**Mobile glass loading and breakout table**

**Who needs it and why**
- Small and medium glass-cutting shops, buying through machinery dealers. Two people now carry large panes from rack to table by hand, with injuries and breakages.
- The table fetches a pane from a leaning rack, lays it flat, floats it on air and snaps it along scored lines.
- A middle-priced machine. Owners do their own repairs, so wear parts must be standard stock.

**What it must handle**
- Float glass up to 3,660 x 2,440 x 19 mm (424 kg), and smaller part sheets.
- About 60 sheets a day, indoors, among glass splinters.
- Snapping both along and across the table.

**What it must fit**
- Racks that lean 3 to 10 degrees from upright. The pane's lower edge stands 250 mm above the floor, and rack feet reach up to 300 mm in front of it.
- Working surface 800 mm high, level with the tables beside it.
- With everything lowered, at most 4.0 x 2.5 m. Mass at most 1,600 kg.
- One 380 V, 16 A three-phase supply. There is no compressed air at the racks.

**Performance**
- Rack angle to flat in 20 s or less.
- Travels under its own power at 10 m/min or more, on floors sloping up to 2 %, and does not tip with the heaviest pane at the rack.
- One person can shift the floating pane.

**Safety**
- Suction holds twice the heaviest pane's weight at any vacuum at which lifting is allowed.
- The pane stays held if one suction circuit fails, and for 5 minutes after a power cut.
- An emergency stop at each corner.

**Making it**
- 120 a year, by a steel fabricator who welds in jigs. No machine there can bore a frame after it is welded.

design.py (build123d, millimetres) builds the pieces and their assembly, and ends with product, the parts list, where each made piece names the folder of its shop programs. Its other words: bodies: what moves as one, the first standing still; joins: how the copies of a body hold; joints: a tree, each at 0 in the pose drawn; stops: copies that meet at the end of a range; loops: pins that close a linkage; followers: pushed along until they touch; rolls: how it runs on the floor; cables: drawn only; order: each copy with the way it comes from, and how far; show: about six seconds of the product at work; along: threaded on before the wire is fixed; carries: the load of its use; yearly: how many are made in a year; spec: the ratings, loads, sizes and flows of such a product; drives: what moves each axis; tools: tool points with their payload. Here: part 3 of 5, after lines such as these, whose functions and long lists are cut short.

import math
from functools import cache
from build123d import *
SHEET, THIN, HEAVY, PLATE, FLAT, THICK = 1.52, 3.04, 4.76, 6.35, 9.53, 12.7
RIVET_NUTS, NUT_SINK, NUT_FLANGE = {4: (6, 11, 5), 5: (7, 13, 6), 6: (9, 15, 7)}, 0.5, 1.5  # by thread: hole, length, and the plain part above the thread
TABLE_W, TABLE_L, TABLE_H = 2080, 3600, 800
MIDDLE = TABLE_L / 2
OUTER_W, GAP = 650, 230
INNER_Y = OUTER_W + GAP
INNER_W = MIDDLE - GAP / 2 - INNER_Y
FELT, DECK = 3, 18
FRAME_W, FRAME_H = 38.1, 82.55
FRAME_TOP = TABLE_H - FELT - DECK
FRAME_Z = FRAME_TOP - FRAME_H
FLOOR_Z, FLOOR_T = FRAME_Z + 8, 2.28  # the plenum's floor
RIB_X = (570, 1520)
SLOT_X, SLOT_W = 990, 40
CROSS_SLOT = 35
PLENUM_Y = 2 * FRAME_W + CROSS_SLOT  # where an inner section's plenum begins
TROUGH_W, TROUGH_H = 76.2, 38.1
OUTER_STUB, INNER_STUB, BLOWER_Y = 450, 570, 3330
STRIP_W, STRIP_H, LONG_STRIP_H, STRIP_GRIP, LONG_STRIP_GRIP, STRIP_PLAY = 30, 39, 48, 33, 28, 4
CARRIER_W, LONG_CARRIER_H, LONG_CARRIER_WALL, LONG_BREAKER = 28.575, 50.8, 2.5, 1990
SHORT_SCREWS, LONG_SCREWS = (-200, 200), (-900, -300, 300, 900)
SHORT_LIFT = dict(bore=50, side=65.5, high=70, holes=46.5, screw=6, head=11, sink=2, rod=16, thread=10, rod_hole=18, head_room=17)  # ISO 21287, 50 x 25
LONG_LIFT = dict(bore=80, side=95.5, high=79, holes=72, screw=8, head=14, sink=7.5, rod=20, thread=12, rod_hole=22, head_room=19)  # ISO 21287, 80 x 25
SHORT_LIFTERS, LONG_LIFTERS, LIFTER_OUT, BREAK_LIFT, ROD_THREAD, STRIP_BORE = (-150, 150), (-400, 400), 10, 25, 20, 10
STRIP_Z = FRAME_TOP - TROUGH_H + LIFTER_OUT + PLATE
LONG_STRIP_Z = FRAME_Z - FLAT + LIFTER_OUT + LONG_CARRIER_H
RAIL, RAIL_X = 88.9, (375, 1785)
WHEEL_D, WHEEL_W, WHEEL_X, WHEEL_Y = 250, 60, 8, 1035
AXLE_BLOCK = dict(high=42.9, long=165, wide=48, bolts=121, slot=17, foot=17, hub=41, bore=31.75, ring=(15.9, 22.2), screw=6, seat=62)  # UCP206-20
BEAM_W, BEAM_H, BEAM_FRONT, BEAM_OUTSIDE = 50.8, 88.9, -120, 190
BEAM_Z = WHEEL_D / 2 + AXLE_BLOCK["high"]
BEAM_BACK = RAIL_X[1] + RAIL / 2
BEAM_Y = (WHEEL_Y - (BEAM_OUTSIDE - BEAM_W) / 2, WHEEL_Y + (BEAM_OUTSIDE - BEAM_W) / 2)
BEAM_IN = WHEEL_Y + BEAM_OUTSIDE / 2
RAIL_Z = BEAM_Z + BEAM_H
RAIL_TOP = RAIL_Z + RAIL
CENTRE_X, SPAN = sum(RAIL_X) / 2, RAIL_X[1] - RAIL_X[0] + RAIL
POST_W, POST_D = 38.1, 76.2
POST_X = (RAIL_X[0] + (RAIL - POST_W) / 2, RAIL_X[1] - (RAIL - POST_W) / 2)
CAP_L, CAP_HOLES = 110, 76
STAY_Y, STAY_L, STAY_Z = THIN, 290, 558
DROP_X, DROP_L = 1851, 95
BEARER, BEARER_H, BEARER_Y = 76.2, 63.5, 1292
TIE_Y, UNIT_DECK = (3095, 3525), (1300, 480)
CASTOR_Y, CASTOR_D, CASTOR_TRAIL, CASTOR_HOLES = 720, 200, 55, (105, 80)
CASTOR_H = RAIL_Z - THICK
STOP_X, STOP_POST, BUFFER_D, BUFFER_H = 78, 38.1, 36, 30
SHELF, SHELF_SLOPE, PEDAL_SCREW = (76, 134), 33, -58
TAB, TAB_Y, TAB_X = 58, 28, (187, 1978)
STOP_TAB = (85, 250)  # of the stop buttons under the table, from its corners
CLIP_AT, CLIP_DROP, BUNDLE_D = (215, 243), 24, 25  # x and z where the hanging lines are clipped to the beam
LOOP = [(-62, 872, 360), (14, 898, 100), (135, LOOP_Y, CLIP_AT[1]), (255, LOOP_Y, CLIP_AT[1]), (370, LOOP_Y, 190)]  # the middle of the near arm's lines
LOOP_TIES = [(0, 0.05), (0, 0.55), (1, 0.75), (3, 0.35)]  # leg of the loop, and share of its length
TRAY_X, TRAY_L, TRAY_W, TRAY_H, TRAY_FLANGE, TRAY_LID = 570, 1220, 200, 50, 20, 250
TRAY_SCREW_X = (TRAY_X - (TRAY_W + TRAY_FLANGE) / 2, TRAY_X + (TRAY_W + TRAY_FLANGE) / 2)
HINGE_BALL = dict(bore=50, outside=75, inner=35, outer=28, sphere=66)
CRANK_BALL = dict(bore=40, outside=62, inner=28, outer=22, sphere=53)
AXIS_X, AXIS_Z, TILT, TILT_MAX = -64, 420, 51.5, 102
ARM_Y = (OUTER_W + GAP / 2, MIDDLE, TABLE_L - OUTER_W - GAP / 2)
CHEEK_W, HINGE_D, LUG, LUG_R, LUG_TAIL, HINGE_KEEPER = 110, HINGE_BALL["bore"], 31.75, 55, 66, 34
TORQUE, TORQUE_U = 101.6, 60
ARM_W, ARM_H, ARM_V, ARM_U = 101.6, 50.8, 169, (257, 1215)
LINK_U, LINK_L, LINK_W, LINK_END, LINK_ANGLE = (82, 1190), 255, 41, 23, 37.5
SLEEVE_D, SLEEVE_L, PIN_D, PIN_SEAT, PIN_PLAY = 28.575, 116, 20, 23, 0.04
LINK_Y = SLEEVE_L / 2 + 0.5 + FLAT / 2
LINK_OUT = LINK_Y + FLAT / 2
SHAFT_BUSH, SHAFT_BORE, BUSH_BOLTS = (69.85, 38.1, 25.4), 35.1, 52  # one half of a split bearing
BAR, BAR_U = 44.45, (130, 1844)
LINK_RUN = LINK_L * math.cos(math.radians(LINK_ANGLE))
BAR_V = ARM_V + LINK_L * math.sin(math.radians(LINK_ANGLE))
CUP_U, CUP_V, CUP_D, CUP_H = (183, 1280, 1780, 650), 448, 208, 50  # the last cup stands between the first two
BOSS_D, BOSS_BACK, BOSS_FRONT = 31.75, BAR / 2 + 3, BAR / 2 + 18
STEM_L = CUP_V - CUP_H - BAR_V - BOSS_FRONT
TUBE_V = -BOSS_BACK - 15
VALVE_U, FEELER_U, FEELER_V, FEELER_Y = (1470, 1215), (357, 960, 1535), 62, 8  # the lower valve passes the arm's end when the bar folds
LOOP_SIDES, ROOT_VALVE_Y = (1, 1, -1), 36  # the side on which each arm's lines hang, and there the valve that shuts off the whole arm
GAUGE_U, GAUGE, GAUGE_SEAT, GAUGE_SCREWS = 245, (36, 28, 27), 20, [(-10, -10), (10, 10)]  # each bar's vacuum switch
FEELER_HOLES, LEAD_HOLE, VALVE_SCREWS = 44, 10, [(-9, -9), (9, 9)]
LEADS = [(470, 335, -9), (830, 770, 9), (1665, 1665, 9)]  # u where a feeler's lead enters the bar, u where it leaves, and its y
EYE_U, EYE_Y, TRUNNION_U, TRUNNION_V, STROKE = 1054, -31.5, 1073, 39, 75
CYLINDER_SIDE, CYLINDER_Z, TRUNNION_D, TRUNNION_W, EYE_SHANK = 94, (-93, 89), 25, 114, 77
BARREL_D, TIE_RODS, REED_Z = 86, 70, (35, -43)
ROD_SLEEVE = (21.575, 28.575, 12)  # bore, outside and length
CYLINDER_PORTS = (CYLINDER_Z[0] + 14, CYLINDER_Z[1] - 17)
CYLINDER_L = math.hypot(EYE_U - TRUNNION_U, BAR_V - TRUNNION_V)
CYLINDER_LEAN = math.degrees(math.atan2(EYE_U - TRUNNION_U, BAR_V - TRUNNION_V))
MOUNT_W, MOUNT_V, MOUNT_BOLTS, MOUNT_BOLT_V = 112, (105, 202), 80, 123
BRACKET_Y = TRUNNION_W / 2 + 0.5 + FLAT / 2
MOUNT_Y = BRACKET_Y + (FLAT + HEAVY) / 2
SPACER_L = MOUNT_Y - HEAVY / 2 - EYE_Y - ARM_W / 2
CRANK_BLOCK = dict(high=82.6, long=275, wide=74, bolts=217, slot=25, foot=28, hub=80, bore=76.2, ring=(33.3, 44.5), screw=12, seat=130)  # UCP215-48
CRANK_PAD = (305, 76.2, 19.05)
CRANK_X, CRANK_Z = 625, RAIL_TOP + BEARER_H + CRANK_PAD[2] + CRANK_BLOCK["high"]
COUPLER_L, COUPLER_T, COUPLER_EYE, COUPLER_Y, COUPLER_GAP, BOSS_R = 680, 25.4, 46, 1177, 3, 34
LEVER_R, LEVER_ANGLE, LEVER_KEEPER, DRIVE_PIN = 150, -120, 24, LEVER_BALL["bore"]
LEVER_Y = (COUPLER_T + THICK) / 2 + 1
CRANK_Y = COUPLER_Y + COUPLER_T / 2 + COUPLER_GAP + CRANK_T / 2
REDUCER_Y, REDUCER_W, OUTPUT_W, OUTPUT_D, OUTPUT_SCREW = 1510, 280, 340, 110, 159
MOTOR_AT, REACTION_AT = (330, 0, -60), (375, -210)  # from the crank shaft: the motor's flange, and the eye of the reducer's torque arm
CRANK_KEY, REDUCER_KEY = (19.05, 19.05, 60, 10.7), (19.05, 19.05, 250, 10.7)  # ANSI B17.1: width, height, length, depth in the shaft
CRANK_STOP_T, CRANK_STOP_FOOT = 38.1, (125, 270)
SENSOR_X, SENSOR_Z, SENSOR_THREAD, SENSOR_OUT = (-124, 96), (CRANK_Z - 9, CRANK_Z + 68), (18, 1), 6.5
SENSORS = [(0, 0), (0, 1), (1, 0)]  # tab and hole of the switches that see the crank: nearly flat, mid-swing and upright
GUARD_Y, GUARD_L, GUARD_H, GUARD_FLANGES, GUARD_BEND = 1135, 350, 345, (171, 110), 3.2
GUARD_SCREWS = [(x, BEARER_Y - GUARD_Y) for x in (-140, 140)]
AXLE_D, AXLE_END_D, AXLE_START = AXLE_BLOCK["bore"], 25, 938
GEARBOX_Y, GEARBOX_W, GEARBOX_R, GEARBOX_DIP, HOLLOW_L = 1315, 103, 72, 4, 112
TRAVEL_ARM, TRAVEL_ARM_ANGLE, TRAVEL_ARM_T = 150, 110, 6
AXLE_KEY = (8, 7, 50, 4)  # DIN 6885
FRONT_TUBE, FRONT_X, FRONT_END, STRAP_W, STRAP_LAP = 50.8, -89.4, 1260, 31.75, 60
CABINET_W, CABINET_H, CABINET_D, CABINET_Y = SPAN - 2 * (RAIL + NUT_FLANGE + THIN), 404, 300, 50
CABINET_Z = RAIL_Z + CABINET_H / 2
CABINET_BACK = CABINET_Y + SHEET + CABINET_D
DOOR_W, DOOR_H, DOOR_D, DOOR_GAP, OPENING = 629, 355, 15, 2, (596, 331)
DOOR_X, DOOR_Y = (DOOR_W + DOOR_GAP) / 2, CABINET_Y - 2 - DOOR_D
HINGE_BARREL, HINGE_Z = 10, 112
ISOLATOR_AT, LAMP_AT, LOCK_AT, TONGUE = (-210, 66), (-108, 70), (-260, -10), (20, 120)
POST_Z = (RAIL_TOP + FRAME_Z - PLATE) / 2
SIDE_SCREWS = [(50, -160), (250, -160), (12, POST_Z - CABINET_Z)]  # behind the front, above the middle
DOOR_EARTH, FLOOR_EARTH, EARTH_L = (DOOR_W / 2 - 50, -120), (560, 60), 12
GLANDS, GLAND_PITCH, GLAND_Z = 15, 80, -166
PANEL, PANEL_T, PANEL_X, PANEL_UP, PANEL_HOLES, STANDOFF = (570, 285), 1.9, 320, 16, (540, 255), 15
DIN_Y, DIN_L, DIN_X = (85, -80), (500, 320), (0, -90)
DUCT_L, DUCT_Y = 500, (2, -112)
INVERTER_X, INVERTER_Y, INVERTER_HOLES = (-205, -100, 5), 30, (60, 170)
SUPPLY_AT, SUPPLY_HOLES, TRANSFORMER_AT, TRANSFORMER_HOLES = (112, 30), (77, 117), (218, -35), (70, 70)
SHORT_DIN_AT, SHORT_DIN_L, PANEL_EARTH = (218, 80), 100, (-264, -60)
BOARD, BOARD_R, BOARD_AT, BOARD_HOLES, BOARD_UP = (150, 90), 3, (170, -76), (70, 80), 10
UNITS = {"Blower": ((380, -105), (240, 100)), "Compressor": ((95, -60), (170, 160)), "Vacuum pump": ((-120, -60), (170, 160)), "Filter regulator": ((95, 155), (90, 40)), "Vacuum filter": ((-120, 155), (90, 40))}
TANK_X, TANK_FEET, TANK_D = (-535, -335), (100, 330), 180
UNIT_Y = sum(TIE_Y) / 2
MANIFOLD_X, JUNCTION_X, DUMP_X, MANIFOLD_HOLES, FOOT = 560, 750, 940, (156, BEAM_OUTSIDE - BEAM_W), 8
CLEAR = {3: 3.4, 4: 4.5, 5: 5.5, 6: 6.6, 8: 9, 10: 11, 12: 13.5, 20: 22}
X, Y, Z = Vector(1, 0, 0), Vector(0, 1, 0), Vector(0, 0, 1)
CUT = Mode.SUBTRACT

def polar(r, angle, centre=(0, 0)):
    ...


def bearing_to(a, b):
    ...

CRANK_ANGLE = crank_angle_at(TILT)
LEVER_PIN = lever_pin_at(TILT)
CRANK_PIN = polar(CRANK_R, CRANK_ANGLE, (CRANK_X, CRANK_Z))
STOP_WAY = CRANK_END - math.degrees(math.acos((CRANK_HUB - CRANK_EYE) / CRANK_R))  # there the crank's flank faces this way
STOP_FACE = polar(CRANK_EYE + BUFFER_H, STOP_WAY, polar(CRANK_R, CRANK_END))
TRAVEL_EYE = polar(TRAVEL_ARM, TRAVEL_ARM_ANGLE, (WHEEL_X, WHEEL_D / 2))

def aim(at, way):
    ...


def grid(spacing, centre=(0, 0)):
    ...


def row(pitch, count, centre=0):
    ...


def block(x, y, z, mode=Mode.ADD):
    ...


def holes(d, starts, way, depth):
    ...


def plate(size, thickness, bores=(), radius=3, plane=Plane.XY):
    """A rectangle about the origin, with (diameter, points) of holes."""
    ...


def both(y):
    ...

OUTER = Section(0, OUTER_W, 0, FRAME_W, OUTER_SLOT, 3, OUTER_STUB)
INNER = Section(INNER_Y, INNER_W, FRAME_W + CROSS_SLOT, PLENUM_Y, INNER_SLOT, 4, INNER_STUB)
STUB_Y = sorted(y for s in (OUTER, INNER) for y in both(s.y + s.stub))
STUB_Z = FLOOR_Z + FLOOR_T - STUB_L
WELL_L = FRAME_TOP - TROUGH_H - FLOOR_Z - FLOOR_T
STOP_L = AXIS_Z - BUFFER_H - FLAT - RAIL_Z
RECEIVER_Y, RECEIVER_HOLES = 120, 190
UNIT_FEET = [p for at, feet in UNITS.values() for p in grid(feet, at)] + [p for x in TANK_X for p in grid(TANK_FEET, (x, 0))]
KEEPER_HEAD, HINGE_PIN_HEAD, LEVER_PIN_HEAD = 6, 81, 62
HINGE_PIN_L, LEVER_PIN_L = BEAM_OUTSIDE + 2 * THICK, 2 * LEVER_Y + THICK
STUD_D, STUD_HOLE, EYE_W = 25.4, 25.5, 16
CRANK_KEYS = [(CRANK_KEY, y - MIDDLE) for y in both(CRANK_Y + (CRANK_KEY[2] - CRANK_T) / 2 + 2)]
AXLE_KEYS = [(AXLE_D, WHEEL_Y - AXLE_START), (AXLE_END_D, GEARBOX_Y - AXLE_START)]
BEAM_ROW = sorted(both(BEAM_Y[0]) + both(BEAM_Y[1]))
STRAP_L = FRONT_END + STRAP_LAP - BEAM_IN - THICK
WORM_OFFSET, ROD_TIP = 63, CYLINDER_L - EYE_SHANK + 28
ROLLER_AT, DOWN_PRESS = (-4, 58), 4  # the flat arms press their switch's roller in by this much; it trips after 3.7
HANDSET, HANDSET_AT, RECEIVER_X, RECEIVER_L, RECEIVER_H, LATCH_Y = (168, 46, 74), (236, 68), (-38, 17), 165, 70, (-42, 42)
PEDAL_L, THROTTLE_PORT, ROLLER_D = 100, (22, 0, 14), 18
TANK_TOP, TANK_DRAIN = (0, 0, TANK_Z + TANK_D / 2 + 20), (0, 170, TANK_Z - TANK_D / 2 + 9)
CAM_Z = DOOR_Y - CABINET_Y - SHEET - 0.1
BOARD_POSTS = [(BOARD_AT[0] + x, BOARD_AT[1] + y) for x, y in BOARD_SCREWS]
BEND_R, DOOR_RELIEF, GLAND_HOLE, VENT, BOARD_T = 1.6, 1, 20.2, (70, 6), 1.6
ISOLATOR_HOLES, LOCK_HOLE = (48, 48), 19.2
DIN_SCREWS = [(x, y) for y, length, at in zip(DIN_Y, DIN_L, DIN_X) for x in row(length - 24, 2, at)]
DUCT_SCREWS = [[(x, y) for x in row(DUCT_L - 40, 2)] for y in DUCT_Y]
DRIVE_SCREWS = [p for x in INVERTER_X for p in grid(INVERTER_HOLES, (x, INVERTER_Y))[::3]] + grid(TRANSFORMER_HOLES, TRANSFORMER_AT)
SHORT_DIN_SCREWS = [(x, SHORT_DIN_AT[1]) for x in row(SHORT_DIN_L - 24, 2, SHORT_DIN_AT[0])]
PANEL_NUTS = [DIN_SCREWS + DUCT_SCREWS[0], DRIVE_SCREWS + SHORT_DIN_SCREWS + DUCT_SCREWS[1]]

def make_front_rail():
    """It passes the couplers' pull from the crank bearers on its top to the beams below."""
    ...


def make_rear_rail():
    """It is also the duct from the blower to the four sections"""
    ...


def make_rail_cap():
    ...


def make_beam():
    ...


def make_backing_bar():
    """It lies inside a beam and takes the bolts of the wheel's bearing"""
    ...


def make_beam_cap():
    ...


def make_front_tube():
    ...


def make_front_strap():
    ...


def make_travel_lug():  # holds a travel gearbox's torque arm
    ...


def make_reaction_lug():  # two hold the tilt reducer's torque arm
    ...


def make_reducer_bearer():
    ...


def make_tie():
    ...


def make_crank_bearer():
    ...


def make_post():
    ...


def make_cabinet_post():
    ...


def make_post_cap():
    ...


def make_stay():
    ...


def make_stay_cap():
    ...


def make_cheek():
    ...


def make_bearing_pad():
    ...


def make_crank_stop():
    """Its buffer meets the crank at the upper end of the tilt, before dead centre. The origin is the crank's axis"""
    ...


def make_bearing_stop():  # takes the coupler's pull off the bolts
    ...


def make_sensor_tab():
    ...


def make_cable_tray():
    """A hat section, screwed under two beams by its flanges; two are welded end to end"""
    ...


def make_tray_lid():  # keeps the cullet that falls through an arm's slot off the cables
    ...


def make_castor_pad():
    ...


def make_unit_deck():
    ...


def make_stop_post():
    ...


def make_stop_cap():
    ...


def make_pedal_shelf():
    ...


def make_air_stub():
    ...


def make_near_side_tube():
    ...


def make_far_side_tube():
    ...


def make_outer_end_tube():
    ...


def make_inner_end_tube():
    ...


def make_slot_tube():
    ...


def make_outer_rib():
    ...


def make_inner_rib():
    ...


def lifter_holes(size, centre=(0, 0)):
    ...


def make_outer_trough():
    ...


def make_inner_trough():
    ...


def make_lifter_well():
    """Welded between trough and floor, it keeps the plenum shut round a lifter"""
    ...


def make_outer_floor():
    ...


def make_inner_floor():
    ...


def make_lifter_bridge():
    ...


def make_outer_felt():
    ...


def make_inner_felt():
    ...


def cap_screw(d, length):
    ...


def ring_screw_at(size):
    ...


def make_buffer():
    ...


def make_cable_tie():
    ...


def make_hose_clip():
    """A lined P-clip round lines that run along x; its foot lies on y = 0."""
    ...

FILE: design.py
def din_device(width, height, depth, poles):
    """Switchgear that clips on the rail, with a terminal above and below for each pole."""
    with BuildPart() as device:
        block((-width / 2, width / 2), (-height / 2, height / 2), (3, 0.7 * depth))
        block((-width / 2, width / 2), (-22.5, 22.5), (3, depth))
        block((-width / 2, width / 2), (-17.55, 17.55), (6.45, 7.5), CUT)
        block((-width / 2, width / 2), (-17, 17), (3, 6.5), CUT)
        holes(5, [(x, y, 0.7 * depth) for x in row(width / poles, poles) for y in row(height - 14, 2)], -Z, 4)
    return device.part


def make_duct():
    with BuildPart() as duct:
        block((-DUCT_L / 2, DUCT_L / 2), (-20, 20), (0, 50))
        block((-DUCT_L / 2, DUCT_L / 2), (-18.5, 18.5), (1.5, 50), CUT)
        with Locations(*[(x, 0, 32) for x in row(40, 12)]):
            Box(14, 40, 36, mode=CUT)
        holes(CLEAR[4], [(x, 0, 0) for x in row(DUCT_L - 40, 2)], Z, 1.5)
    return duct.part


def make_inverter():
    with BuildPart() as inverter:
        with Locations((0, 0, 2)):
            add(plate((80, INVERTER_HOLES[1] + 14), 4, [(CLEAR[4], grid(INVERTER_HOLES)[::3])]))
        block((-40, 40), (-75, 75), (4, 125))
        block((-26, 26), (5, 60), (125, 133))  # keypad
        with Locations(*[(x, 0, 22) for x in row(7.5, 10)]):
            Box(5, 150, 30, mode=CUT)  # heat sink
    return inverter.part


def make_supply():
    with BuildPart() as supply:
        block((-48.5, 48.5), (-62, 79.5), (0, 30))
        block((-48.5, 48.5), (-79.5, -62), (0, 17))
        holes(3, [(x, y, 0) for x, y in grid(SUPPLY_HOLES)], Z, 5)
    return supply.part


def make_transformer():
    with BuildPart() as transformer:
        with Locations((0, 0, 2)):
            add(plate((84, 84), 4, [(CLEAR[4], grid(TRANSFORMER_HOLES))]))
        block((-42, 42), (-20, 20), (4, 80))
        block((-26, 26), (-40, 40), (18, 66))
    return transformer.part


# Where the copies stand

def on(frames, *places):
    return [frame * place for frame in frames for place in places]


def across(section, y):
    """The two mirrored places of a section's y."""
    return both(section.y + y)


def at_arm(k, p):
    """Where a point of the near arm's loop lies for arm k; the far arm's loop is mirrored."""
    return Vector(p.X, (p.Y, p.Y + ARM_Y[1] - ARM_Y[0], TABLE_L - p.Y)[k], p.Z)


def loop_tie(k, leg, share):
    a, b = (at_arm(k, Vector(p)) for p in LOOP[leg:leg + 2])
    return Location(Plane(a + (b - a) * share, x_dir=(b - a).cross(Y), z_dir=b - a))


TURN, FLIP, UPRIGHT = Rot(0, 0, 180), Rot(180, 0, 0), Rot(90, 0, 0)
HERE = Location()
EDGES = [(0, OUTER_W), (INNER_Y, INNER_Y + INNER_W), both(INNER_Y + INNER_W)[1:] + both(INNER_Y)[1:], (TABLE_L - OUTER_W, TABLE_L)]
POSTS = [Pos(x, y, 0) * turn for near, far in EDGES for y, turn in ((near + POST_D / 2, HERE), (far - POST_D / 2, TURN)) for x in POST_X]
ROOT = Pos(AXIS_X, 0, AXIS_Z) * Rot(0, -TILT, 0)
ARMS = [ROOT * Pos(0, y, 0) for y in ARM_Y]
BARS = on(ARMS, Pos(0, 0, BAR_V))
CYLINDERS = on(ARMS, Pos(TRUNNION_U, EYE_Y, TRUNNION_V) * Rot(0, CYLINDER_LEAN, 0))
PIVOTS = on(ARMS, Pos(LINK_U[0] + LINK_RUN, 0, BAR_V), Pos(LINK_U[1] + LINK_RUN, 0, BAR_V), Pos(LINK_U[1], 0, ARM_V))
CUPS = on(BARS, *[Pos(u, 0, 0) for u in CUP_U])
FEELER_ON = [(0, 0), (1, 0), (2, 0), (1, 1), (1, 2)]  # bar, and place along it
FEELERS = [BARS[k] * Pos(FEELER_U[n], 0, FEELER_V) * (HERE, TURN, HERE)[n] * Pos(0, FEELER_Y, 0) for k, n in FEELER_ON]
SWITCHES = [*FEELERS, Pos(STOP_X, BEAM_Y[0] + STOP_POST / 2 + HEAVY, AXIS_Z + DOWN_PRESS - ROLLER_D / 2 - ROLLER_AT[1]) * TURN]
CRANKS = Pos(CRANK_X, 0, CRANK_Z) * Rot(0, -CRANK_ANGLE, 0)
COUPLERS = [Pos(CRANK_PIN[0], y, CRANK_PIN[1]) * Rot(0, -bearing_to(CRANK_PIN, LEVER_PIN), 0) for y in both(COUPLER_Y)]
INWARD = (Y, -Y)
HINGES = [Pos(AXIS_X, y, AXIS_Z) for y in both(WHEEL_Y)]
LEVER_EYES = [ROOT * Pos(polar(LEVER_R, LEVER_ANGLE)[0], y, polar(LEVER_R, LEVER_ANGLE)[1]) for y in both(COUPLER_Y)]
AXLES = [Pos(WHEEL_X, y, WHEEL_D / 2) * turn for y, turn in zip(both(AXLE_START), (HERE, TURN))]
AXLE_BLOCKS = [Pos(WHEEL_X, y, WHEEL_D / 2) * FLIP for side in (0, 1) for y in (both(BEAM_Y[0])[side], both(BEAM_Y[1])[side])]
AXLE_RINGS = [Pos(at.position) * turn for at, turn in zip(AXLE_BLOCKS, (TURN, HERE, HERE, TURN))]
CRANK_RINGS = [CRANKS * Pos(0, y, 0) * turn for y, turn in zip(both(BEARER_Y), (Rot(0, 180, 0), TURN))]
OUTPUTS = [Pos(WHEEL_X, y, WHEEL_D / 2) for y in both(GEARBOX_Y)]
GEARBOXES = on(OUTPUTS, Rot(0, GEARBOX_DIP, 0))
TRAVEL_EYES = [Pos(TRAVEL_EYE[0], y, TRAVEL_EYE[1]) for y in both(GEARBOX_Y + GEARBOX_W / 2 + TRAVEL_ARM_T)]
CASTORS = [Pos(RAIL_X[1], y, CASTOR_H) for y in both(CASTOR_Y)]
CRANK_BLOCKS = [Pos(CRANK_X, y, CRANK_Z) for y in both(BEARER_Y)]
REDUCER = Pos(CRANK_X, REDUCER_Y, CRANK_Z)
REACTION = REDUCER * Pos(REACTION_AT[0], 0, REACTION_AT[1])
CRANK_STOPS = [Pos(CRANK_X, y, CRANK_Z) for y in both(BEARER_Y - (BEARER + CRANK_STOP_T) / 2)]
FORKS = [*zip(LEVER_EYES, INWARD), (REACTION, -Y)]  # each with the side that its pin comes from
GUARDS = [Pos(CRANK_X, y, RAIL_TOP - THIN + GUARD_H / 2) * turn for y, turn in zip(both(GUARD_Y), (HERE, TURN))]
KEY_SIDES = [CRANKS, CRANKS * Rot(0, 180, 0)]
UNIT_FLOOR = Pos(CENTRE_X, UNIT_Y, RAIL_Z + HEAVY)
SHORT_BREAKERS = [Pos(SLOT_X, y, 0) for y in sorted(across(OUTER, OUTER.lifter) + across(INNER, INNER.lifter))]
LONG_BREAKERS = [Pos(TABLE_W / 2, y, 0) for y in across(INNER, FRAME_W + CROSS_SLOT / 2)]
IN_WELLS = on(SHORT_BREAKERS, *[Pos(0, y, FRAME_TOP - TROUGH_H - SHORT_LIFT["high"]) * TURN for y in SHORT_LIFTERS])
ON_BRIDGES = on(LONG_BREAKERS, *[Pos(x, 0, FRAME_Z - FLAT - LONG_LIFT["high"]) for x in LONG_LIFTERS])
LIFTERS = IN_WELLS + ON_BRIDGES
TABS = [  # the green and the black button, the horn, and a stop button at each corner
    *[Pos(x, y, FRAME_Z - TAB / 2) * turn for y, turn in zip(both(TAB_Y), (HERE, TURN)) for x in TAB_X],
    Pos(TABLE_W - STOP_TAB[0], STOP_TAB[1], FLOOR_Z - TAB / 2) * Rot(0, 0, 90), *[Pos(STOP_TAB[0], y, FLOOR_Z - TAB / 2) * Rot(0, 0, -90) for y in both(STOP_TAB[1])],
]
BUTTONS = on(TABS, Pos(0, -THIN / 2, 0) * UPRIGHT)
CABINET = Pos(CENTRE_X, CABINET_Y, CABINET_Z)
DOORS = [Pos(CENTRE_X + x, DOOR_Y, CABINET_Z) * UPRIGHT for x in (-DOOR_X, DOOR_X)]
DOOR_HINGES = [CABINET * Pos(side * (DOOR_X + (DOOR_W + HINGE_BARREL) / 2), -HINGE_BARREL / 2, z) for side in (-1, 1) for z in (-HINGE_Z, HINGE_Z)]
PANELS = [Pos(CENTRE_X + x, CABINET_BACK - SHEET - STANDOFF - PANEL_T, CABINET_Z + PANEL_UP) * UPRIGHT for x in (-PANEL_X, PANEL_X)]
GLAND_ROW = [Pos(CENTRE_X + x, CABINET_BACK, CABINET_Z + GLAND_Z) * Rot(-90, 0, 0) for x in row(GLAND_PITCH, GLANDS)]
RECEIVER_AT = Pos(POST_X[0] - (POST_W + FRAME_W) / 2, RECEIVER_Y, STAY_Z - FRAME_W / 2)
SHELF_AT = Pos(RAIL_X[0] - (RAIL + SHELF[0]) / 2, 0, RAIL_Z + 8) * Rot(SHELF_SLOPE, 0, 0) * Pos(0, SHELF[1] / 2, 0)
SENSOR_TABS = [Pos(CRANK_X + x, BEARER_Y - (BEARER + HEAVY) / 2, 0) for x in SENSOR_X]
LOCK = DOORS[1] * Pos(*LOCK_AT)
VALVES = on(BARS, *[Pos(u, 0, -BAR / 2) * FLIP for u in VALVE_U])
ROOT_VALVES = [at * Location(Plane((TORQUE_U, side * ROOT_VALVE_Y, TORQUE / 2), x_dir=Z, z_dir=-X)) for at, side in zip(ARMS, LOOP_SIDES)]
GAUGES = on(BARS, Pos(GAUGE_U, 0, -BAR / 2) * FLIP)
SHAFT_BEARINGS = on(ARMS, Pos(LINK_U[0], 0, ARM_V))
CLIPS = [Pos(CLIP_AT[0], y, CLIP_AT[1]) * turn for y, turn in zip(both(WHEEL_Y - BEAM_OUTSIDE / 2), (HERE, TURN))]
TANKS = [UNIT_FLOOR * Pos(x, 0, 0) for x in TANK_X]
DECK_SCREWS = [Pos(x, near + y, FRAME_TOP) for (near, _), s in zip(EDGES, (OUTER, INNER, INNER, OUTER)) for x, y in s.screws]
SECTION_SCREWS = on(POSTS, *[Pos(x, (FRAME_W - POST_D) / 2, FRAME_Z) * FLIP for x in row(CAP_HOLES, 2)])
CABINET_SCREWS = [CABINET * aim(Vector(0, y, z) - way * (CABINET_W / 2 + THIN + NUT_FLANGE), way) for way in (X, -X) for y, z in SIDE_SCREWS]
EARTHS = [  # two on the cabinet's floor, one on each door, one behind the cabinet and one on the rear rail
    *[CABINET * Pos(side * FLOOR_EARTH[0], FLOOR_EARTH[1], SHEET - CABINET_H / 2) for side in (-1, 1)],
    *[at * Pos(side * DOOR_EARTH[0], DOOR_EARTH[1], -SHEET) * FLIP for at, side in zip(DOORS, (-1, 1))],
    aim((CENTRE_X + 600, CABINET_BACK, CABINET_Z - 115), Y), aim((RAIL_X[1] - RAIL / 2, CABINET_BACK + 60, RAIL_Z + RAIL / 2), -X),
]

PLACE = {
    "Beam": [Pos((BEAM_FRONT + BEAM_BACK) / 2, y, BEAM_Z + BEAM_H / 2) for y in BEAM_ROW],
    "Backing bar": [Pos(0, y, BEAM_Z + PLATE + THICK / 2) for y in BEAM_ROW],
    "Beam cap": [Pos(x, y, BEAM_Z + BEAM_H / 2) for y in both(WHEEL_Y) for x in (BEAM_FRONT - THIN / 2, BEAM_BACK + THIN / 2)],
    "Front rail": [Pos(RAIL_X[0], MIDDLE, RAIL_Z + RAIL / 2)],
    "Rear rail": [Pos(RAIL_X[1], MIDDLE, RAIL_Z + RAIL / 2)],
    "Rail cap": [Pos(x, y, RAIL_Z + RAIL / 2) for x in RAIL_X for y in both(THIN / 2)],
    "Cheek": on(HINGES, *[Pos(0, y, 0) for y in row(BEAM_OUTSIDE + THICK, 2)]),
    "Front tube": [Pos(FRONT_X, MIDDLE, BEAM_Z + FRONT_TUBE / 2)],
    "Front strap": [Pos(FRONT_X, y, BEAM_Z + HEAVY + THICK / 2) for y in both(BEAM_IN + THICK + STRAP_L / 2)],
    "Travel lug": [at * Pos(way * PLATE / 2) for at, way in zip(TRAVEL_EYES, INWARD)],
    "Reducer bearer": [Pos(CRANK_X + REACTION_AT[0], MIDDLE, RAIL_Z - BEARER / 2)],
    "Reaction lug": [REACTION * Pos(0, y, 0) for y in row(2 * LEVER_Y, 2)],
    "Tie": [Pos(CENTRE_X, y, BEAM_Z + BEAM_H / 2) for y in TIE_Y],
    "Unit deck": [UNIT_FLOOR * Pos(0, 0, -HEAVY / 2)],
    "Castor pad": on(CASTORS, Pos(0, 0, THICK / 2)),
    "Crank bearer": [Pos(CENTRE_X, y, RAIL_TOP + BEARER_H / 2) for y in both(BEARER_Y)],
    "Bearing pad": on(CRANK_BLOCKS, Pos(0, 0, -CRANK_BLOCK["high"] - CRANK_PAD[2] / 2)),
    "Crank stop": CRANK_STOPS,
    "Bearing stop": on(CRANK_BLOCKS, Pos(-(CRANK_BLOCK["long"] + THICK) / 2, 0, THICK / 2 - CRANK_BLOCK["high"])),
    "Sensor tab": SENSOR_TABS,
    "Cabinet post": [Pos(x, POST_D / 2, POST_Z) * turn for x, turn in zip(POST_X, (HERE, Rot(0, 180, 0)))],
    "Post": on(POSTS[2:], Pos(0, 0, POST_Z)),
    "Post cap": on(POSTS, Pos(0, 0, FRAME_Z - PLATE / 2)),
    "Stay": [Pos(x + side * (POST_W + FRAME_W) / 2, STAY_Y + STAY_L / 2, STAY_Z) for x, side in zip(POST_X, (-1, 1))],
    "Stay cap": [Pos(x + side * (POST_W + FRAME_W) / 2, STAY_Y - THIN / 2, STAY_Z) for x, side in zip(POST_X, (-1, 1))],
    "Stop post": [Pos(STOP_X, y, RAIL_Z + STOP_L / 2) for y in both(BEAM_Y[0])],
    "Stop cap": [Pos(STOP_X, y, RAIL_Z + STOP_L + FLAT / 2) for y in both(BEAM_Y[0])],
    "Buffer": [Pos(STOP_X, y, AXIS_Z - BUFFER_H) for y in both(BEAM_Y[0])] + on(CRANK_STOPS, Pos(STOP_FACE[0], 0, STOP_FACE[1]) * Rot(0, -90 - STOP_WAY, 0)),
    "Cable tray": [Pos(TRAY_X, y, BEAM_Z) * turn for y, turn in zip(row(TRAY_L, 2, MIDDLE), (HERE, TURN))],
    "Tray lid": [Pos(TRAY_X, y, BEAM_Z + SHEET / 2) for y in ARM_Y],
    "Tray screw": [Pos(x, y, BEAM_Z - SHEET) * FLIP for y in BEAM_ROW for x in TRAY_SCREW_X],
    "Hose clip": CLIPS,
    "Clip screw": on(CLIPS, aim((0, -2, -CLIP_DROP), -Y)),
    "Cable tie": [loop_tie(k, *place) for k in range(3) for place in LOOP_TIES],
    "Pedal shelf": [SHELF_AT],
    "Air stub": [Pos(RAIL_X[1], y, STUB_Z) for y in STUB_Y] + [Pos(RAIL_X[1], y, RAIL_TOP) for y in [*STUB_Y, BLOWER_Y]],

    "Near side tube": [Pos(TABLE_W / 2, near + FRAME_W / 2, FRAME_Z + FRAME_H / 2) for near, _ in EDGES],
    "Far side tube": [Pos(TABLE_W / 2, far - FRAME_W / 2, FRAME_Z + FRAME_H / 2) for _, far in EDGES],
    **{name: [Pos(x, y, FRAME_Z + FRAME_H / 2) * turn for y in across(s, s.width / 2) for x, turn in ((FRAME_W / 2, HERE), (TABLE_W - FRAME_W / 2, TURN))] for name, s in (("Outer end tube", OUTER), ("Inner end tube", INNER))},
    "Slot tube": [Pos(TABLE_W / 2, y, FRAME_Z + FRAME_H / 2) for y in across(INNER, PLENUM_Y - FRAME_W / 2)],
    **{name: [Pos(x, y, FRAME_TOP - FRAME_W / 2) for y in across(s, s.middle) for x in RIB_X] for name, s in (("Outer rib", OUTER), ("Inner rib", INNER))},
    **{name: [Pos(SLOT_X, y, FRAME_TOP - TROUGH_H) * Rot(0, 0, turn) for y, turn in zip(across(s, s.middle), (90, -90))] for name, s in (("Outer trough", OUTER), ("Inner trough", INNER))},
    **{name: [Pos(0, y, z) * flip for y, flip in zip(across(s, 0), (HERE, FLIP))] for name, s, z in (("Outer floor", OUTER, FLOOR_Z + FLOOR_T / 2), ("Inner floor", INNER, FLOOR_Z + FLOOR_T / 2), ("Outer felt", OUTER, TABLE_H - FELT / 2), ("Inner felt", INNER, TABLE_H - FELT / 2))},
    "Lifter well": on(IN_WELLS, Pos(0, 0, SHORT_LIFT["high"] - WELL_L / 2)),
    "Lifter bridge": on(ON_BRIDGES, Pos(0, 0, LONG_LIFT["high"] + FLAT / 2)),
    "Button tab": TABS,
    "Drop tube": [Pos(DROP_X, POST_D / 2, FRAME_Z - DROP_L / 2)],
    **{name: [Pos(0, y, FRAME_TOP)] for name, y in (("First deck", 0), ("Second deck", INNER_Y), ("Third deck", TABLE_L - INNER_Y), ("Fourth deck", TABLE_L))},
    "Edge board": [Pos(TABLE_W / 2, y, FRAME_TOP + DECK / 2) for y in across(INNER, FRAME_W / 2)],
    "Edge felt": [Pos(TABLE_W / 2, y, TABLE_H - FELT / 2) for y in across(INNER, FRAME_W / 2)],
    "Deck nut": DECK_SCREWS,
    "Deck screw": on(DECK_SCREWS, Pos(0, 0, DECK)),
    "Section nut": SECTION_SCREWS,
    "Section screw": on(SECTION_SCREWS, Pos(0, 0, PLATE)),
    "Lifter": IN_WELLS,
    "Lifter rod": IN_WELLS,
    "Lifter screw": on(IN_WELLS, *[Pos(x, y, SHORT_LIFT["sink"]) * FLIP for x, y in lifter_holes(SHORT_LIFT)]),
    "Long lifter": ON_BRIDGES,
    "Long lifter rod": ON_BRIDGES,
    "Long lifter screw": on(ON_BRIDGES, *[Pos(x, y, LONG_LIFT["sink"]) * FLIP for x, y in lifter_holes(LONG_LIFT)]),
    "Short carrier": on(SHORT_BREAKERS, Pos(0, 0, STRIP_Z - PLATE / 2) * Rot(0, 0, 90)),
    "Long carrier": on(LONG_BREAKERS, Pos(0, 0, LONG_STRIP_Z - LONG_CARRIER_H / 2)),
    "Rod screw": on(IN_WELLS, Pos(0, 0, SHORT_LIFT["high"] + LIFTER_OUT + PLATE)),
    "Long rod screw": on(ON_BRIDGES, Pos(0, 0, LONG_LIFT["high"] + LIFTER_OUT + LONG_CARRIER_WALL)),
    "Outer strip": on(SHORT_BREAKERS[::3], Pos(0, 0, STRIP_Z) * Rot(0, 0, 90)),
    "Inner strip": on(SHORT_BREAKERS[1:3], Pos(0, 0, STRIP_Z) * Rot(0, 0, 90)),
    "Long strip": on(LONG_BREAKERS, Pos(0, 0, LONG_STRIP_Z)),
    "Strip screw": on(SHORT_BREAKERS, *[Pos(0, y, STRIP_Z + STRIP_GRIP) for y in SHORT_SCREWS]) + on(LONG_BREAKERS, *[Pos(x, 0, LONG_STRIP_Z + LONG_STRIP_GRIP) for x in LONG_SCREWS]),
    "Strip nut": on(LONG_BREAKERS, *[Pos(x, 0, LONG_STRIP_Z) for x in LONG_SCREWS]),

    "Torque tube": [ARMS[1] * Pos(TORQUE_U + TORQUE / 2, 0, TORQUE / 2)],
    "End root plate": [ARMS[0] * Pos(0, -(ARM_W + PLATE) / 2, 0), ARMS[2] * Pos(0, (ARM_W + PLATE) / 2, 0)],
    "Root plate": on(ARMS, *[Pos(0, y, 0) for y in row(ARM_W + PLATE, 2)])[1:5],
    "Arm tube": on(ARMS, Pos(sum(ARM_U) / 2, 0, ARM_V)),
    "Hinge lug": [ROOT * Pos(0, y, 0) for y in both(WHEEL_Y)],
    **{name: on(HINGES, aim((0, 0, 0), Y)) for name in ("Hinge bearing", "Hinge ball")},
    "Hinge spacer": [HINGES[0] * aim(way * HINGE_BALL["inner"] / 2, way) for way in INWARD],
    "Hinge pin": [at * Location(Plane(-way * HINGE_PIN_L / 2, x_dir=-Z, z_dir=way)) for at, way in zip(HINGES, INWARD)],
    "Lever": [ROOT * Pos(0, y, 0) for at in both(COUPLER_Y) for y in row(2 * LEVER_Y, 2, at)],
    "Lever pin": [at * Location(Plane(way * LEVER_PIN_L / 2, x_dir=Z, z_dir=-way)) for at, way in FORKS],
    "Keeper screw": [at * aim(-way * (HINGE_PIN_L / 2 + KEEPER_HEAD) - Z * HINGE_KEEPER, -way) for at, way in zip(HINGES, INWARD)] + [at * aim(way * (LEVER_PIN_L / 2 + KEEPER_HEAD) + Z * LEVER_KEEPER, way) for at, way in FORKS],

    "Mount spacer": on(ARMS, Pos(TRUNNION_U, -(ARM_W + SPACER_L) / 2, ARM_V)),
    "Near mount": on(ARMS, Pos(TRUNNION_U, EYE_Y - MOUNT_Y, 0)),
    "Far mount": on(ARMS, Pos(TRUNNION_U, EYE_Y + MOUNT_Y, 0)),
    "Trunnion bracket": on(ARMS, *[Pos(TRUNNION_U, y, TRUNNION_V) for y in row(2 * BRACKET_Y, 2, EYE_Y)]),
    "Bracket bolt": on(ARMS, *[aim(Vector(u, EYE_Y, MOUNT_BOLT_V) - way * (MOUNT_Y + HEAVY / 2), -way) for way in INWARD for u in row(MOUNT_BOLTS, 2, TRUNNION_U)]),
    "Shaft seat": on(SHAFT_BEARINGS, Pos(0, 0, -SHAFT_BUSH[2] - THICK / 2)),
    "Shaft bush": on(SHAFT_BEARINGS, FLIP, HERE),
    "Bush screw": on(SHAFT_BEARINGS, *[Pos(u, 0, SHAFT_BUSH[2]) for u in row(BUSH_BOLTS, 2)]),
    "Grease nipple": on(SHAFT_BEARINGS, Pos(0, 0, SHAFT_BUSH[2])),
    "Link shaft": [ARMS[1] * aim((LINK_U[0], 0, ARM_V), Y)],
    **{name: on(ARMS, *[Pos(u, y, ARM_V) * Rot(0, -LINK_ANGLE, 0) for y in (-LINK_Y, LINK_Y)]) for name, u in zip(("Lower link", "Upper link"), LINK_U)},
    "Pivot sleeve": on(PIVOTS, aim(-Y * SLEEVE_L / 2, Y)),
    "Pivot bush": on(PIVOTS, *[aim(-way * (SLEEVE_L / 2 - 0.5), way) for way in INWARD]),
    "Link pin": on(PIVOTS, aim(Y * LINK_OUT, -Y)),
    "Pin washer": on(PIVOTS, aim(-Y * LINK_OUT, -Y)) + [at * aim(way * HOLLOW_L / 2, way) for at, way in zip(OUTPUTS, INWARD)],
    "Pin screw": on(PIVOTS, aim(-Y * (LINK_OUT + 3), -Y)) + [at * aim(way * (HOLLOW_L / 2 + 3), way) for at, way in zip(OUTPUTS, INWARD)] + [at * aim(-way * (CRANK_BALL["inner"] / 2 + 4), -way) for at, way in zip(COUPLERS, INWARD)],
    "Cylinder": CYLINDERS,
    "Trunnion": CYLINDERS,
    "Piston rod": CYLINDERS,
    "Rod sleeve": on(CYLINDERS, Pos(0, 0, CYLINDER_L - EYE_SHANK - ROD_SLEEVE[2])),
    "Reed switch": [CYLINDERS[1] * Pos(TIE_RODS / 2, TIE_RODS / 2, z) * Rot(0, 0, 45) for z in REED_Z],
    "Rod end": on(CYLINDERS, Pos(0, 0, CYLINDER_L)),
    "Throttle": on(CYLINDERS, *[Pos(CYLINDER_SIDE / 2, 0, z) * Rot(0, 90, 0) * Rot(0, 0, turn) for z, turn in zip(CYLINDER_PORTS, (170, -10))]),

    "Outer bar": on(BARS[::2], Pos(sum(BAR_U) / 2, 0, 0)),
    "Middle bar": on(BARS[1:2], Pos(sum(BAR_U) / 2, 0, 0)),
    "Grommet": [at for k, n in FEELER_ON for at in (BARS[k] * Pos(LEADS[n][0], LEADS[n][2], BAR / 2), BARS[k] * Pos(LEADS[n][1], LEADS[n][2], -BAR / 2) * FLIP)],
    "Bar cap": on(BARS, Pos(BAR_U[0] + THIN / 2, 0, 0), Pos(BAR_U[1] - THIN / 2, 0, 0)),
    "Cup boss": on(CUPS, Pos(0, 0, -BOSS_BACK)),
    "Cup stem": on(CUPS, Pos(0, 0, BOSS_FRONT)),
    "Red cup": on([CUPS[k] for k in (0, 2, 8, 10)], Pos(0, 0, BOSS_FRONT + STEM_L)),
    "Black cup": on([CUPS[k] for k in (1, 3, 4, 5, 6, 7, 9, 11)], Pos(0, 0, BOSS_FRONT + STEM_L)),
    "Vacuum tee": on(BARS, *[Pos(u, 0, -BOSS_BACK) * FLIP for u in CUP_U[:2] + CUP_U[3:]]),
    "Vacuum elbow": on(BARS, Pos(CUP_U[2], 0, -BOSS_BACK) * Rot(0, 180, 0)),
    "Hand valve": VALVES,
    "Valve nut": on(VALVES, *[Pos(*at) for at in VALVE_SCREWS]),
    "Valve screw": on(VALVES, *[Pos(*at, 13 - TUBE_V - BAR / 2) for at in VALVE_SCREWS]),
    "Valve knob": on(VALVES, Pos(0, 0, 13 - TUBE_V - BAR / 2)),
    "Arm valve": ROOT_VALVES,
    "Arm valve screw": on(ROOT_VALVES, *[Pos(*at, 13 - TUBE_V - BAR / 2) for at in VALVE_SCREWS]),
    "Arm valve knob": on(ROOT_VALVES, Pos(0, 0, 13 - TUBE_V - BAR / 2)),
    "Vacuum switch": GAUGES,
    "Vacuum switch nut": on(GAUGES, *[Pos(*at) for at in GAUGE_SCREWS]),
    "Vacuum switch screw": on(GAUGES, *[Pos(*at, GAUGE_SEAT) for at in GAUGE_SCREWS]),
    "Eye stud": on(BARS, aim((EYE_U, BAR / 2 + 3, 0), -Y)),
    "Eye washer": on(BARS, aim((EYE_U, EYE_Y - EYE_W / 2 - 0.2, 0), -Y)),
    "Eye screw": on(BARS, aim((EYE_U, EYE_Y - EYE_W / 2 - 2.7, 0), -Y)),
    "Switch plate": SWITCHES,
    "Limit switch": SWITCHES,
    "Switch lever": SWITCHES,
    "Switch screw": on(SWITCHES, *[aim((u, -26, 0), -Y) for u in row(FEELER_HOLES, 2)]),

    "Crank block": CRANK_BLOCKS,
    "Crank block ring": CRANK_RINGS,
    "Crank ring screw": on(CRANK_RINGS, aim(ring_screw_at(CRANK_BLOCK) - X * 13, -X)),
    "Crank block washer": on(CRANK_BLOCKS, *[Pos(x, 0, CRANK_BLOCK["foot"] - CRANK_BLOCK["high"]) for x in row(CRANK_BLOCK["bolts"], 2)]),
    "Crank block bolt": on(CRANK_BLOCKS, *[Pos(x, 0, CRANK_BLOCK["foot"] - CRANK_BLOCK["high"] + 3) for x in row(CRANK_BLOCK["bolts"], 2)]),
    "Crank shaft": [CRANKS * Pos(0, MIDDLE, 0)],
    "Crank key": on(KEY_SIDES, *[Pos(0, MIDDLE + y, CRANK_BLOCK["bore"] / 2 - key[3]) for key, y in CRANK_KEYS]),
    "Reducer key": [CRANKS * Pos(0, REDUCER_Y, CRANK_BLOCK["bore"] / 2 - REDUCER_KEY[3])],
    "Crank": [CRANKS * Pos(0, y, 0) for y in both(CRANK_Y)],
    "Crank pin": [at * aim(way * (COUPLER_T / 2 + COUPLER_GAP), -way) for at, way in zip(COUPLERS, INWARD)],
    "Crank washer": [at * aim(-way * CRANK_BALL["inner"] / 2, -way) for at, way in zip(COUPLERS, INWARD)],
    "Hub screw": [CRANKS * aim((-CRANK_BLOCK["bore"] / 2 - 20, y, 0), -X) for y in (*both(CRANK_Y), REDUCER_Y + OUTPUT_SCREW)],
    "Coupler": [COUPLERS[0], COUPLERS[1] * FLIP],
    **{f"{end} {ring}": on(COUPLERS, aim((x, 0, 0), Y)) for end, x in (("Crank", 0), ("Lever", COUPLER_L)) for ring in ("bearing", "ball")},
    "Reducer": [REDUCER],
    "Reducer output": [CRANKS * Pos(0, REDUCER_Y, 0)],
    "Crank guard": GUARDS,
    "Guard screw": on(GUARDS, *[Pos(x, y, -GUARD_H / 2) * FLIP for x, y in GUARD_SCREWS]),
    "Tilt motor": [REDUCER * Location(Plane(MOTOR_AT, x_dir=Z, z_dir=X))],
    "Brake resistor": [Pos(DUMP_X, BEAM_Y[0], RAIL_Z)],
    "Proximity switch": [SENSOR_TABS[tab] * aim((0, HEAVY / 2, SENSOR_Z[hole]), Y) for tab, hole in SENSORS],

    "Axle": AXLES,
    "Axle key": on(AXLES, *[Pos(0, y, d / 2 - AXLE_KEY[3]) for d, y in AXLE_KEYS]),
    "Drive wheel": on(AXLES, Pos(0, WHEEL_Y - AXLE_START, 0)),
    "Tread": on(AXLES, Pos(0, WHEEL_Y - AXLE_START, 0)),
    "Axle block": AXLE_BLOCKS,
    "Axle block ring": AXLE_RINGS,
    "Axle ring screw": on(AXLE_RINGS, aim(ring_screw_at(AXLE_BLOCK) - X * 7, -X)),
    "Axle block washer": on(AXLE_BLOCKS, *[Pos(x, 0, AXLE_BLOCK["foot"] - AXLE_BLOCK["high"]) for x in row(AXLE_BLOCK["bolts"], 2)]),
    "Axle block bolt": on(AXLE_BLOCKS, *[Pos(x, 0, AXLE_BLOCK["foot"] - AXLE_BLOCK["high"] + 6) for x in row(AXLE_BLOCK["bolts"], 2)]),
    "Travel gearbox": GEARBOXES,
    "Travel output": OUTPUTS,
    "Travel motor": on(GEARBOXES, Location(Plane((GEARBOX_R + 23, 0, WORM_OFFSET), x_dir=Y, z_dir=X))),
    "Travel arm": [at * Pos(way * (GEARBOX_W + TRAVEL_ARM_T) / 2) * Rot(0, -TRAVEL_ARM_ANGLE, 0) for at, way in zip(OUTPUTS, INWARD)],
    "Gearbox bolt": [at * aim(way * PLATE, way) for at, way in zip(TRAVEL_EYES, INWARD)],
    "Gearbox nut": [at * aim(-way * TRAVEL_ARM_T, -way) for at, way in zip(TRAVEL_EYES, INWARD)],
    "Castor plate": CASTORS,
    "Castor fork": CASTORS,
    "Castor wheel": on(CASTORS, Pos(-CASTOR_TRAIL, 0, CASTOR_D / 2 - CASTOR_H)),
    "Castor bolt": on(CASTORS, *[Pos(x, y, -6) * FLIP for x, y in grid(CASTOR_HOLES)]),

    **{name: [UNIT_FLOOR * Pos(*at)] for name, (at, _) in UNITS.items()},
    "Tank": TANKS,
    "Safety valve": [TANKS[0] * Pos(TANK_TOP)],
    "Vacuum gauge": [TANKS[1] * Pos(TANK_TOP)],
    "Drain cock": on(TANKS, aim(TANK_DRAIN, Y)),
    "Dump valve": [Pos(DUMP_X, BEAM_Y[1], RAIL_Z)],
    "Unit screw": [UNIT_FLOOR * Pos(x, y, FOOT) for x, y in UNIT_FEET],
    "Unit nut": [UNIT_FLOOR * Pos(x, y, -HEAVY) * FLIP for x, y in UNIT_FEET],
    "Manifold": [Pos(MANIFOLD_X, WHEEL_Y, RAIL_Z)],
    "Junction box": [Pos(JUNCTION_X, WHEEL_Y, RAIL_Z)],
    "Manifold screw": [Pos(x, y, RAIL_Z + FOOT) for at in (MANIFOLD_X, JUNCTION_X, DUMP_X) for x, y in grid(MANIFOLD_HOLES, (at, WHEEL_Y))],

    "Cabinet shell": [CABINET],
    "Cabinet side": [CABINET * Pos(x, SHEET + CABINET_D / 2, 0) for x in row(CABINET_W - SHEET, 2)],
    "Cabinet front": [CABINET],
    "Front rail nut": CABINET_SCREWS[:2],
    "Cabinet nut": CABINET_SCREWS[2:],
    "Cabinet shim": [CABINET * Pos(x, y, z) for x in row(CABINET_W + THIN, 2) for y, z in SIDE_SCREWS],
    "Cabinet washer": on(CABINET_SCREWS, Pos(0, 0, NUT_FLANGE + THIN + SHEET)),
    "Cabinet screw": on(CABINET_SCREWS, Pos(0, 0, NUT_FLANGE + THIN + SHEET + 3)),
    "Left door": DOORS[:1],
    "Right door": DOORS[1:],
    "Hinge foot": DOOR_HINGES,
    "Hinge head": DOOR_HINGES,
    "Door tongue": [Pos(CENTRE_X, DOOR_Y + DOOR_D + SHEET / 2, CABINET_Z)],
    "Earth stud": EARTHS,
    "Panel stud": on(PANELS, Pos(*PANEL_EARTH, -PANEL_T)),
    "Toothed washer": on(PANELS, Pos(*PANEL_EARTH)),
    "Earth nut": on(EARTHS, Pos(0, 0, 2)) + on(PANELS, Pos(*PANEL_EARTH, 0.7)),
    "Isolator plate": [DOORS[0] * Pos(*ISOLATOR_AT)],
    "Isolator knob": [DOORS[0] * Pos(*ISOLATOR_AT)],
    "Isolator": [DOORS[0] * Pos(*ISOLATOR_AT, -SHEET)],
    "Isolator screw": [DOORS[0] * Pos(x, y, 8) for x, y in grid(ISOLATOR_HOLES, ISOLATOR_AT)],
    "Lamp": [DOORS[0] * Pos(*LAMP_AT)],
    "Green button": BUTTONS[:1],
    "Black button": BUTTONS[1:2],
    "Horn": BUTTONS[2:3],
    "Stop button": BUTTONS[3:],
    "Panel nut": on(BUTTONS, Pos(0, 0, -THIN - 5)) + [DOORS[0] * Pos(*LAMP_AT, -SHEET - 5)],
    "Lock barrel": [LOCK],
    "Lock handle": [LOCK],
    "Lock nut": [LOCK * Pos(0, 0, -SHEET - 4)],
    "Lock cam": [LOCK * Pos(0, 0, CAM_Z)],
    "Cam screw": [LOCK * Pos(0, 0, CAM_Z - 3) * FLIP],
    "Gland": GLAND_ROW,
    "Gland nut": on(GLAND_ROW, Pos(0, 0, -SHEET - 5)),
    "Weld standoff": on(PANELS, *[Pos(x, y, -PANEL_T - STANDOFF) for x, y in grid(PANEL_HOLES)]),
    "Panel screw": on(PANELS, *[Pos(x, y, 0) for x, y in grid(PANEL_HOLES)]),
    "Control panel": [PANELS[0] * Pos(0, 0, -PANEL_T / 2)],
    "Drive panel": [PANELS[1] * Pos(0, 0, -PANEL_T / 2)],
    "Panel rivet nut": [at * Pos(x, y) for at, points in zip(PANELS, PANEL_NUTS) for x, y in points],
    "Upper DIN rail": [PANELS[0] * Pos(DIN_X[0], DIN_Y[0])],
    "Lower DIN rail": [PANELS[0] * Pos(DIN_X[1], DIN_Y[1])],
    "Short DIN rail": [PANELS[1] * Pos(*SHORT_DIN_AT)],
    "Duct": [at * Pos(0, y) for at, y in zip(PANELS, DUCT_Y)],
    "Rail screw": [PANELS[0] * Pos(x, y, 1) for x, y in DIN_SCREWS] + [at * Pos(x, y, 1.5) for at, points in zip(PANELS, DUCT_SCREWS) for x, y in points] + [PANELS[1] * Pos(x, y, 1) for x, y in SHORT_DIN_SCREWS],
    "Circuit breaker": [PANELS[0] * Pos(x, DIN_Y[0]) for x in row(55, 4, -112)],
    "Primary breaker": [PANELS[1] * Pos(*SHORT_DIN_AT) * Pos(9.5, 0)],
    "Secondary breaker": [PANELS[1] * Pos(*SHORT_DIN_AT) * Pos(-18.5, 0)],
    "Contactor": [PANELS[0] * Pos(x, DIN_Y[0]) for x in row(46, 4, 98)],
    "Safety relay": [PANELS[0] * Pos(210, DIN_Y[0])],
    "Terminals": [PANELS[0] * Pos(-165, DIN_Y[1])],
    "PLC": [PANELS[0] * Pos(-25, DIN_Y[1])],
    "Board standoff": [PANELS[0] * Pos(x, y) for x, y in BOARD_POSTS],
    "Standoff nut": [PANELS[0] * Pos(x, y, -PANEL_T) * FLIP for x, y in BOARD_POSTS],
    "Relay board": [PANELS[0] * Pos(*BOARD_AT, BOARD_UP)],
    "Board screw": [PANELS[0] * Pos(x, y, BOARD_UP + BOARD_T) for x, y in BOARD_POSTS],
    "Tilt inverter": [PANELS[1] * Pos(INVERTER_X[0], INVERTER_Y)],
    "Travel inverter": [PANELS[1] * Pos(x, INVERTER_Y) for x in INVERTER_X[1:]],
    "Transformer": [PANELS[1] * Pos(*TRANSFORMER_AT)],
    "Drive screw": [PANELS[1] * Pos(x, y, 4) for x, y in DRIVE_SCREWS],
    "Power supply": [PANELS[1] * Pos(*SUPPLY_AT)],
    "Supply screw": [PANELS[1] * Pos(x, y, -PANEL_T) * FLIP for x, y in grid(SUPPLY_HOLES, SUPPLY_AT)],
    "Receiver": [RECEIVER_AT],
    "Receiver lid": [RECEIVER_AT],
    "Receiver nut": [RECEIVER_AT * Pos(0, y, 0) * FLIP for y in row(RECEIVER_HOLES, 2)],
    "Receiver screw": [RECEIVER_AT * Pos(0, y, -5) * FLIP for y in row(RECEIVER_HOLES, 2)],
    "Pedal": [SHELF_AT * Pos(0, 0, PLATE / 2)],
    "Pedal screw": [SHELF_AT * Pos(0, PEDAL_SCREW, PLATE / 2 + 4)],
    "Handset": [Pos(*HANDSET_AT, TABLE_H)],
    "Handset keys": [Pos(HANDSET_AT[0], HANDSET_AT[1] - HANDSET[1] / 2, TABLE_H)],
}


def placed(name, piece):
    return [at * piece for at in PLACE[name]]


if __name__ == "__main__":
    assembly = Compound(children=[
        *placed("Beam", make_beam()),  # Beam
        *placed("Backing bar", make_backing_bar()),  # Backing bar
        *placed("Beam cap", make_beam_cap()),  # Beam cap
        *placed("Front rail", make_front_rail()),  # Front rail
        *placed("Rear rail", make_rear_rail()),  # Rear rail
        *placed("Rail cap", make_rail_cap()),  # Rail cap
        *placed("Cheek", make_cheek()),  # Cheek
        *placed("Front tube", make_front_tube()),  # Front tube
        *placed("Front strap", make_front_strap()),  # Front strap
        *placed("Travel lug", make_travel_lug()),  # Travel lug
        *placed("Reducer bearer", make_reducer_bearer()),  # Reducer bearer
        *placed("Reaction lug", make_reaction_lug()),  # Reaction lug
        *placed("Tie", make_tie()),  # Tie
        *placed("Unit deck", make_unit_deck()),  # Unit deck
        *placed("Castor pad", make_castor_pad()),  # Castor pad
        *placed("Crank bearer", make_crank_bearer()),  # Crank bearer
        *placed("Bearing pad", make_bearing_pad()),  # Bearing pad
        *placed("Crank stop", make_crank_stop()),  # Crank stop
        *placed("Bearing stop", make_bearing_stop()),  # Bearing stop
        *placed("Sensor tab", make_sensor_tab()),  # Sensor tab
        *placed("Cabinet post", make_cabinet_post()),  # Cabinet post
        *placed("Post", make_post()),  # Post
        *placed("Post cap", make_post_cap()),  # Post cap
        *placed("Stay", make_stay()),  # Stay
        *placed("Stay cap", make_stay_cap()),  # Stay cap
        *placed("Stop post", make_stop_post()),  # Stop post
        *placed("Stop cap", make_stop_cap()),  # Stop cap
        *placed("Buffer", make_buffer()),  # Buffer
        *placed("Cable tray", make_cable_tray()),  # Cable tray
        *placed("Tray lid", make_tray_lid()),  # Tray lid
        *placed("Tray screw", cap_screw(6, 10)),  # Tray screw
        *placed("Hose clip", make_hose_clip()),  # Hose clip
        *placed("Clip screw", cap_screw(6, 10)),  # Clip screw
        *placed("Cable tie", make_cable_tie()),  # Cable tie
        *placed("Pedal shelf", make_pedal_shelf()),  # Pedal shelf
        *placed("Air stub", make_air_stub()),  # Air stub
        *placed("Near side tube", make_near_side_tube()),  # Near side tube
        *placed("Far side tube", make_far_side_tube()),  # Far side tube
        *placed("Outer end tube", make_outer_end_tube()),  # Outer end tube
        *placed("Inner end tube", make_inner_end_tube()),  # Inner end tube
        *placed("Slot tube", make_slot_tube()),  # Slot tube
        *placed("Outer rib", make_outer_rib()),  # Outer rib
        *placed("Inner rib", make_inner_rib()),  # Inner rib
        *placed("Outer trough", make_outer_trough()),  # Outer trough
        *placed("Inner trough", make_inner_trough()),  # Inner trough
        *placed("Outer floor", make_outer_floor()),  # Outer floor
        *placed("Inner floor", make_inner_floor()),  # Inner floor
        *placed("Outer felt", make_outer_felt()),  # Outer felt
        *placed("Inner felt", make_inner_felt()),  # Inner felt
        *placed("Lifter well", make_lifter_well()),  # Lifter well
        *placed("Lifter bridge", make_lifter_bridge()),  # Lifter bridge
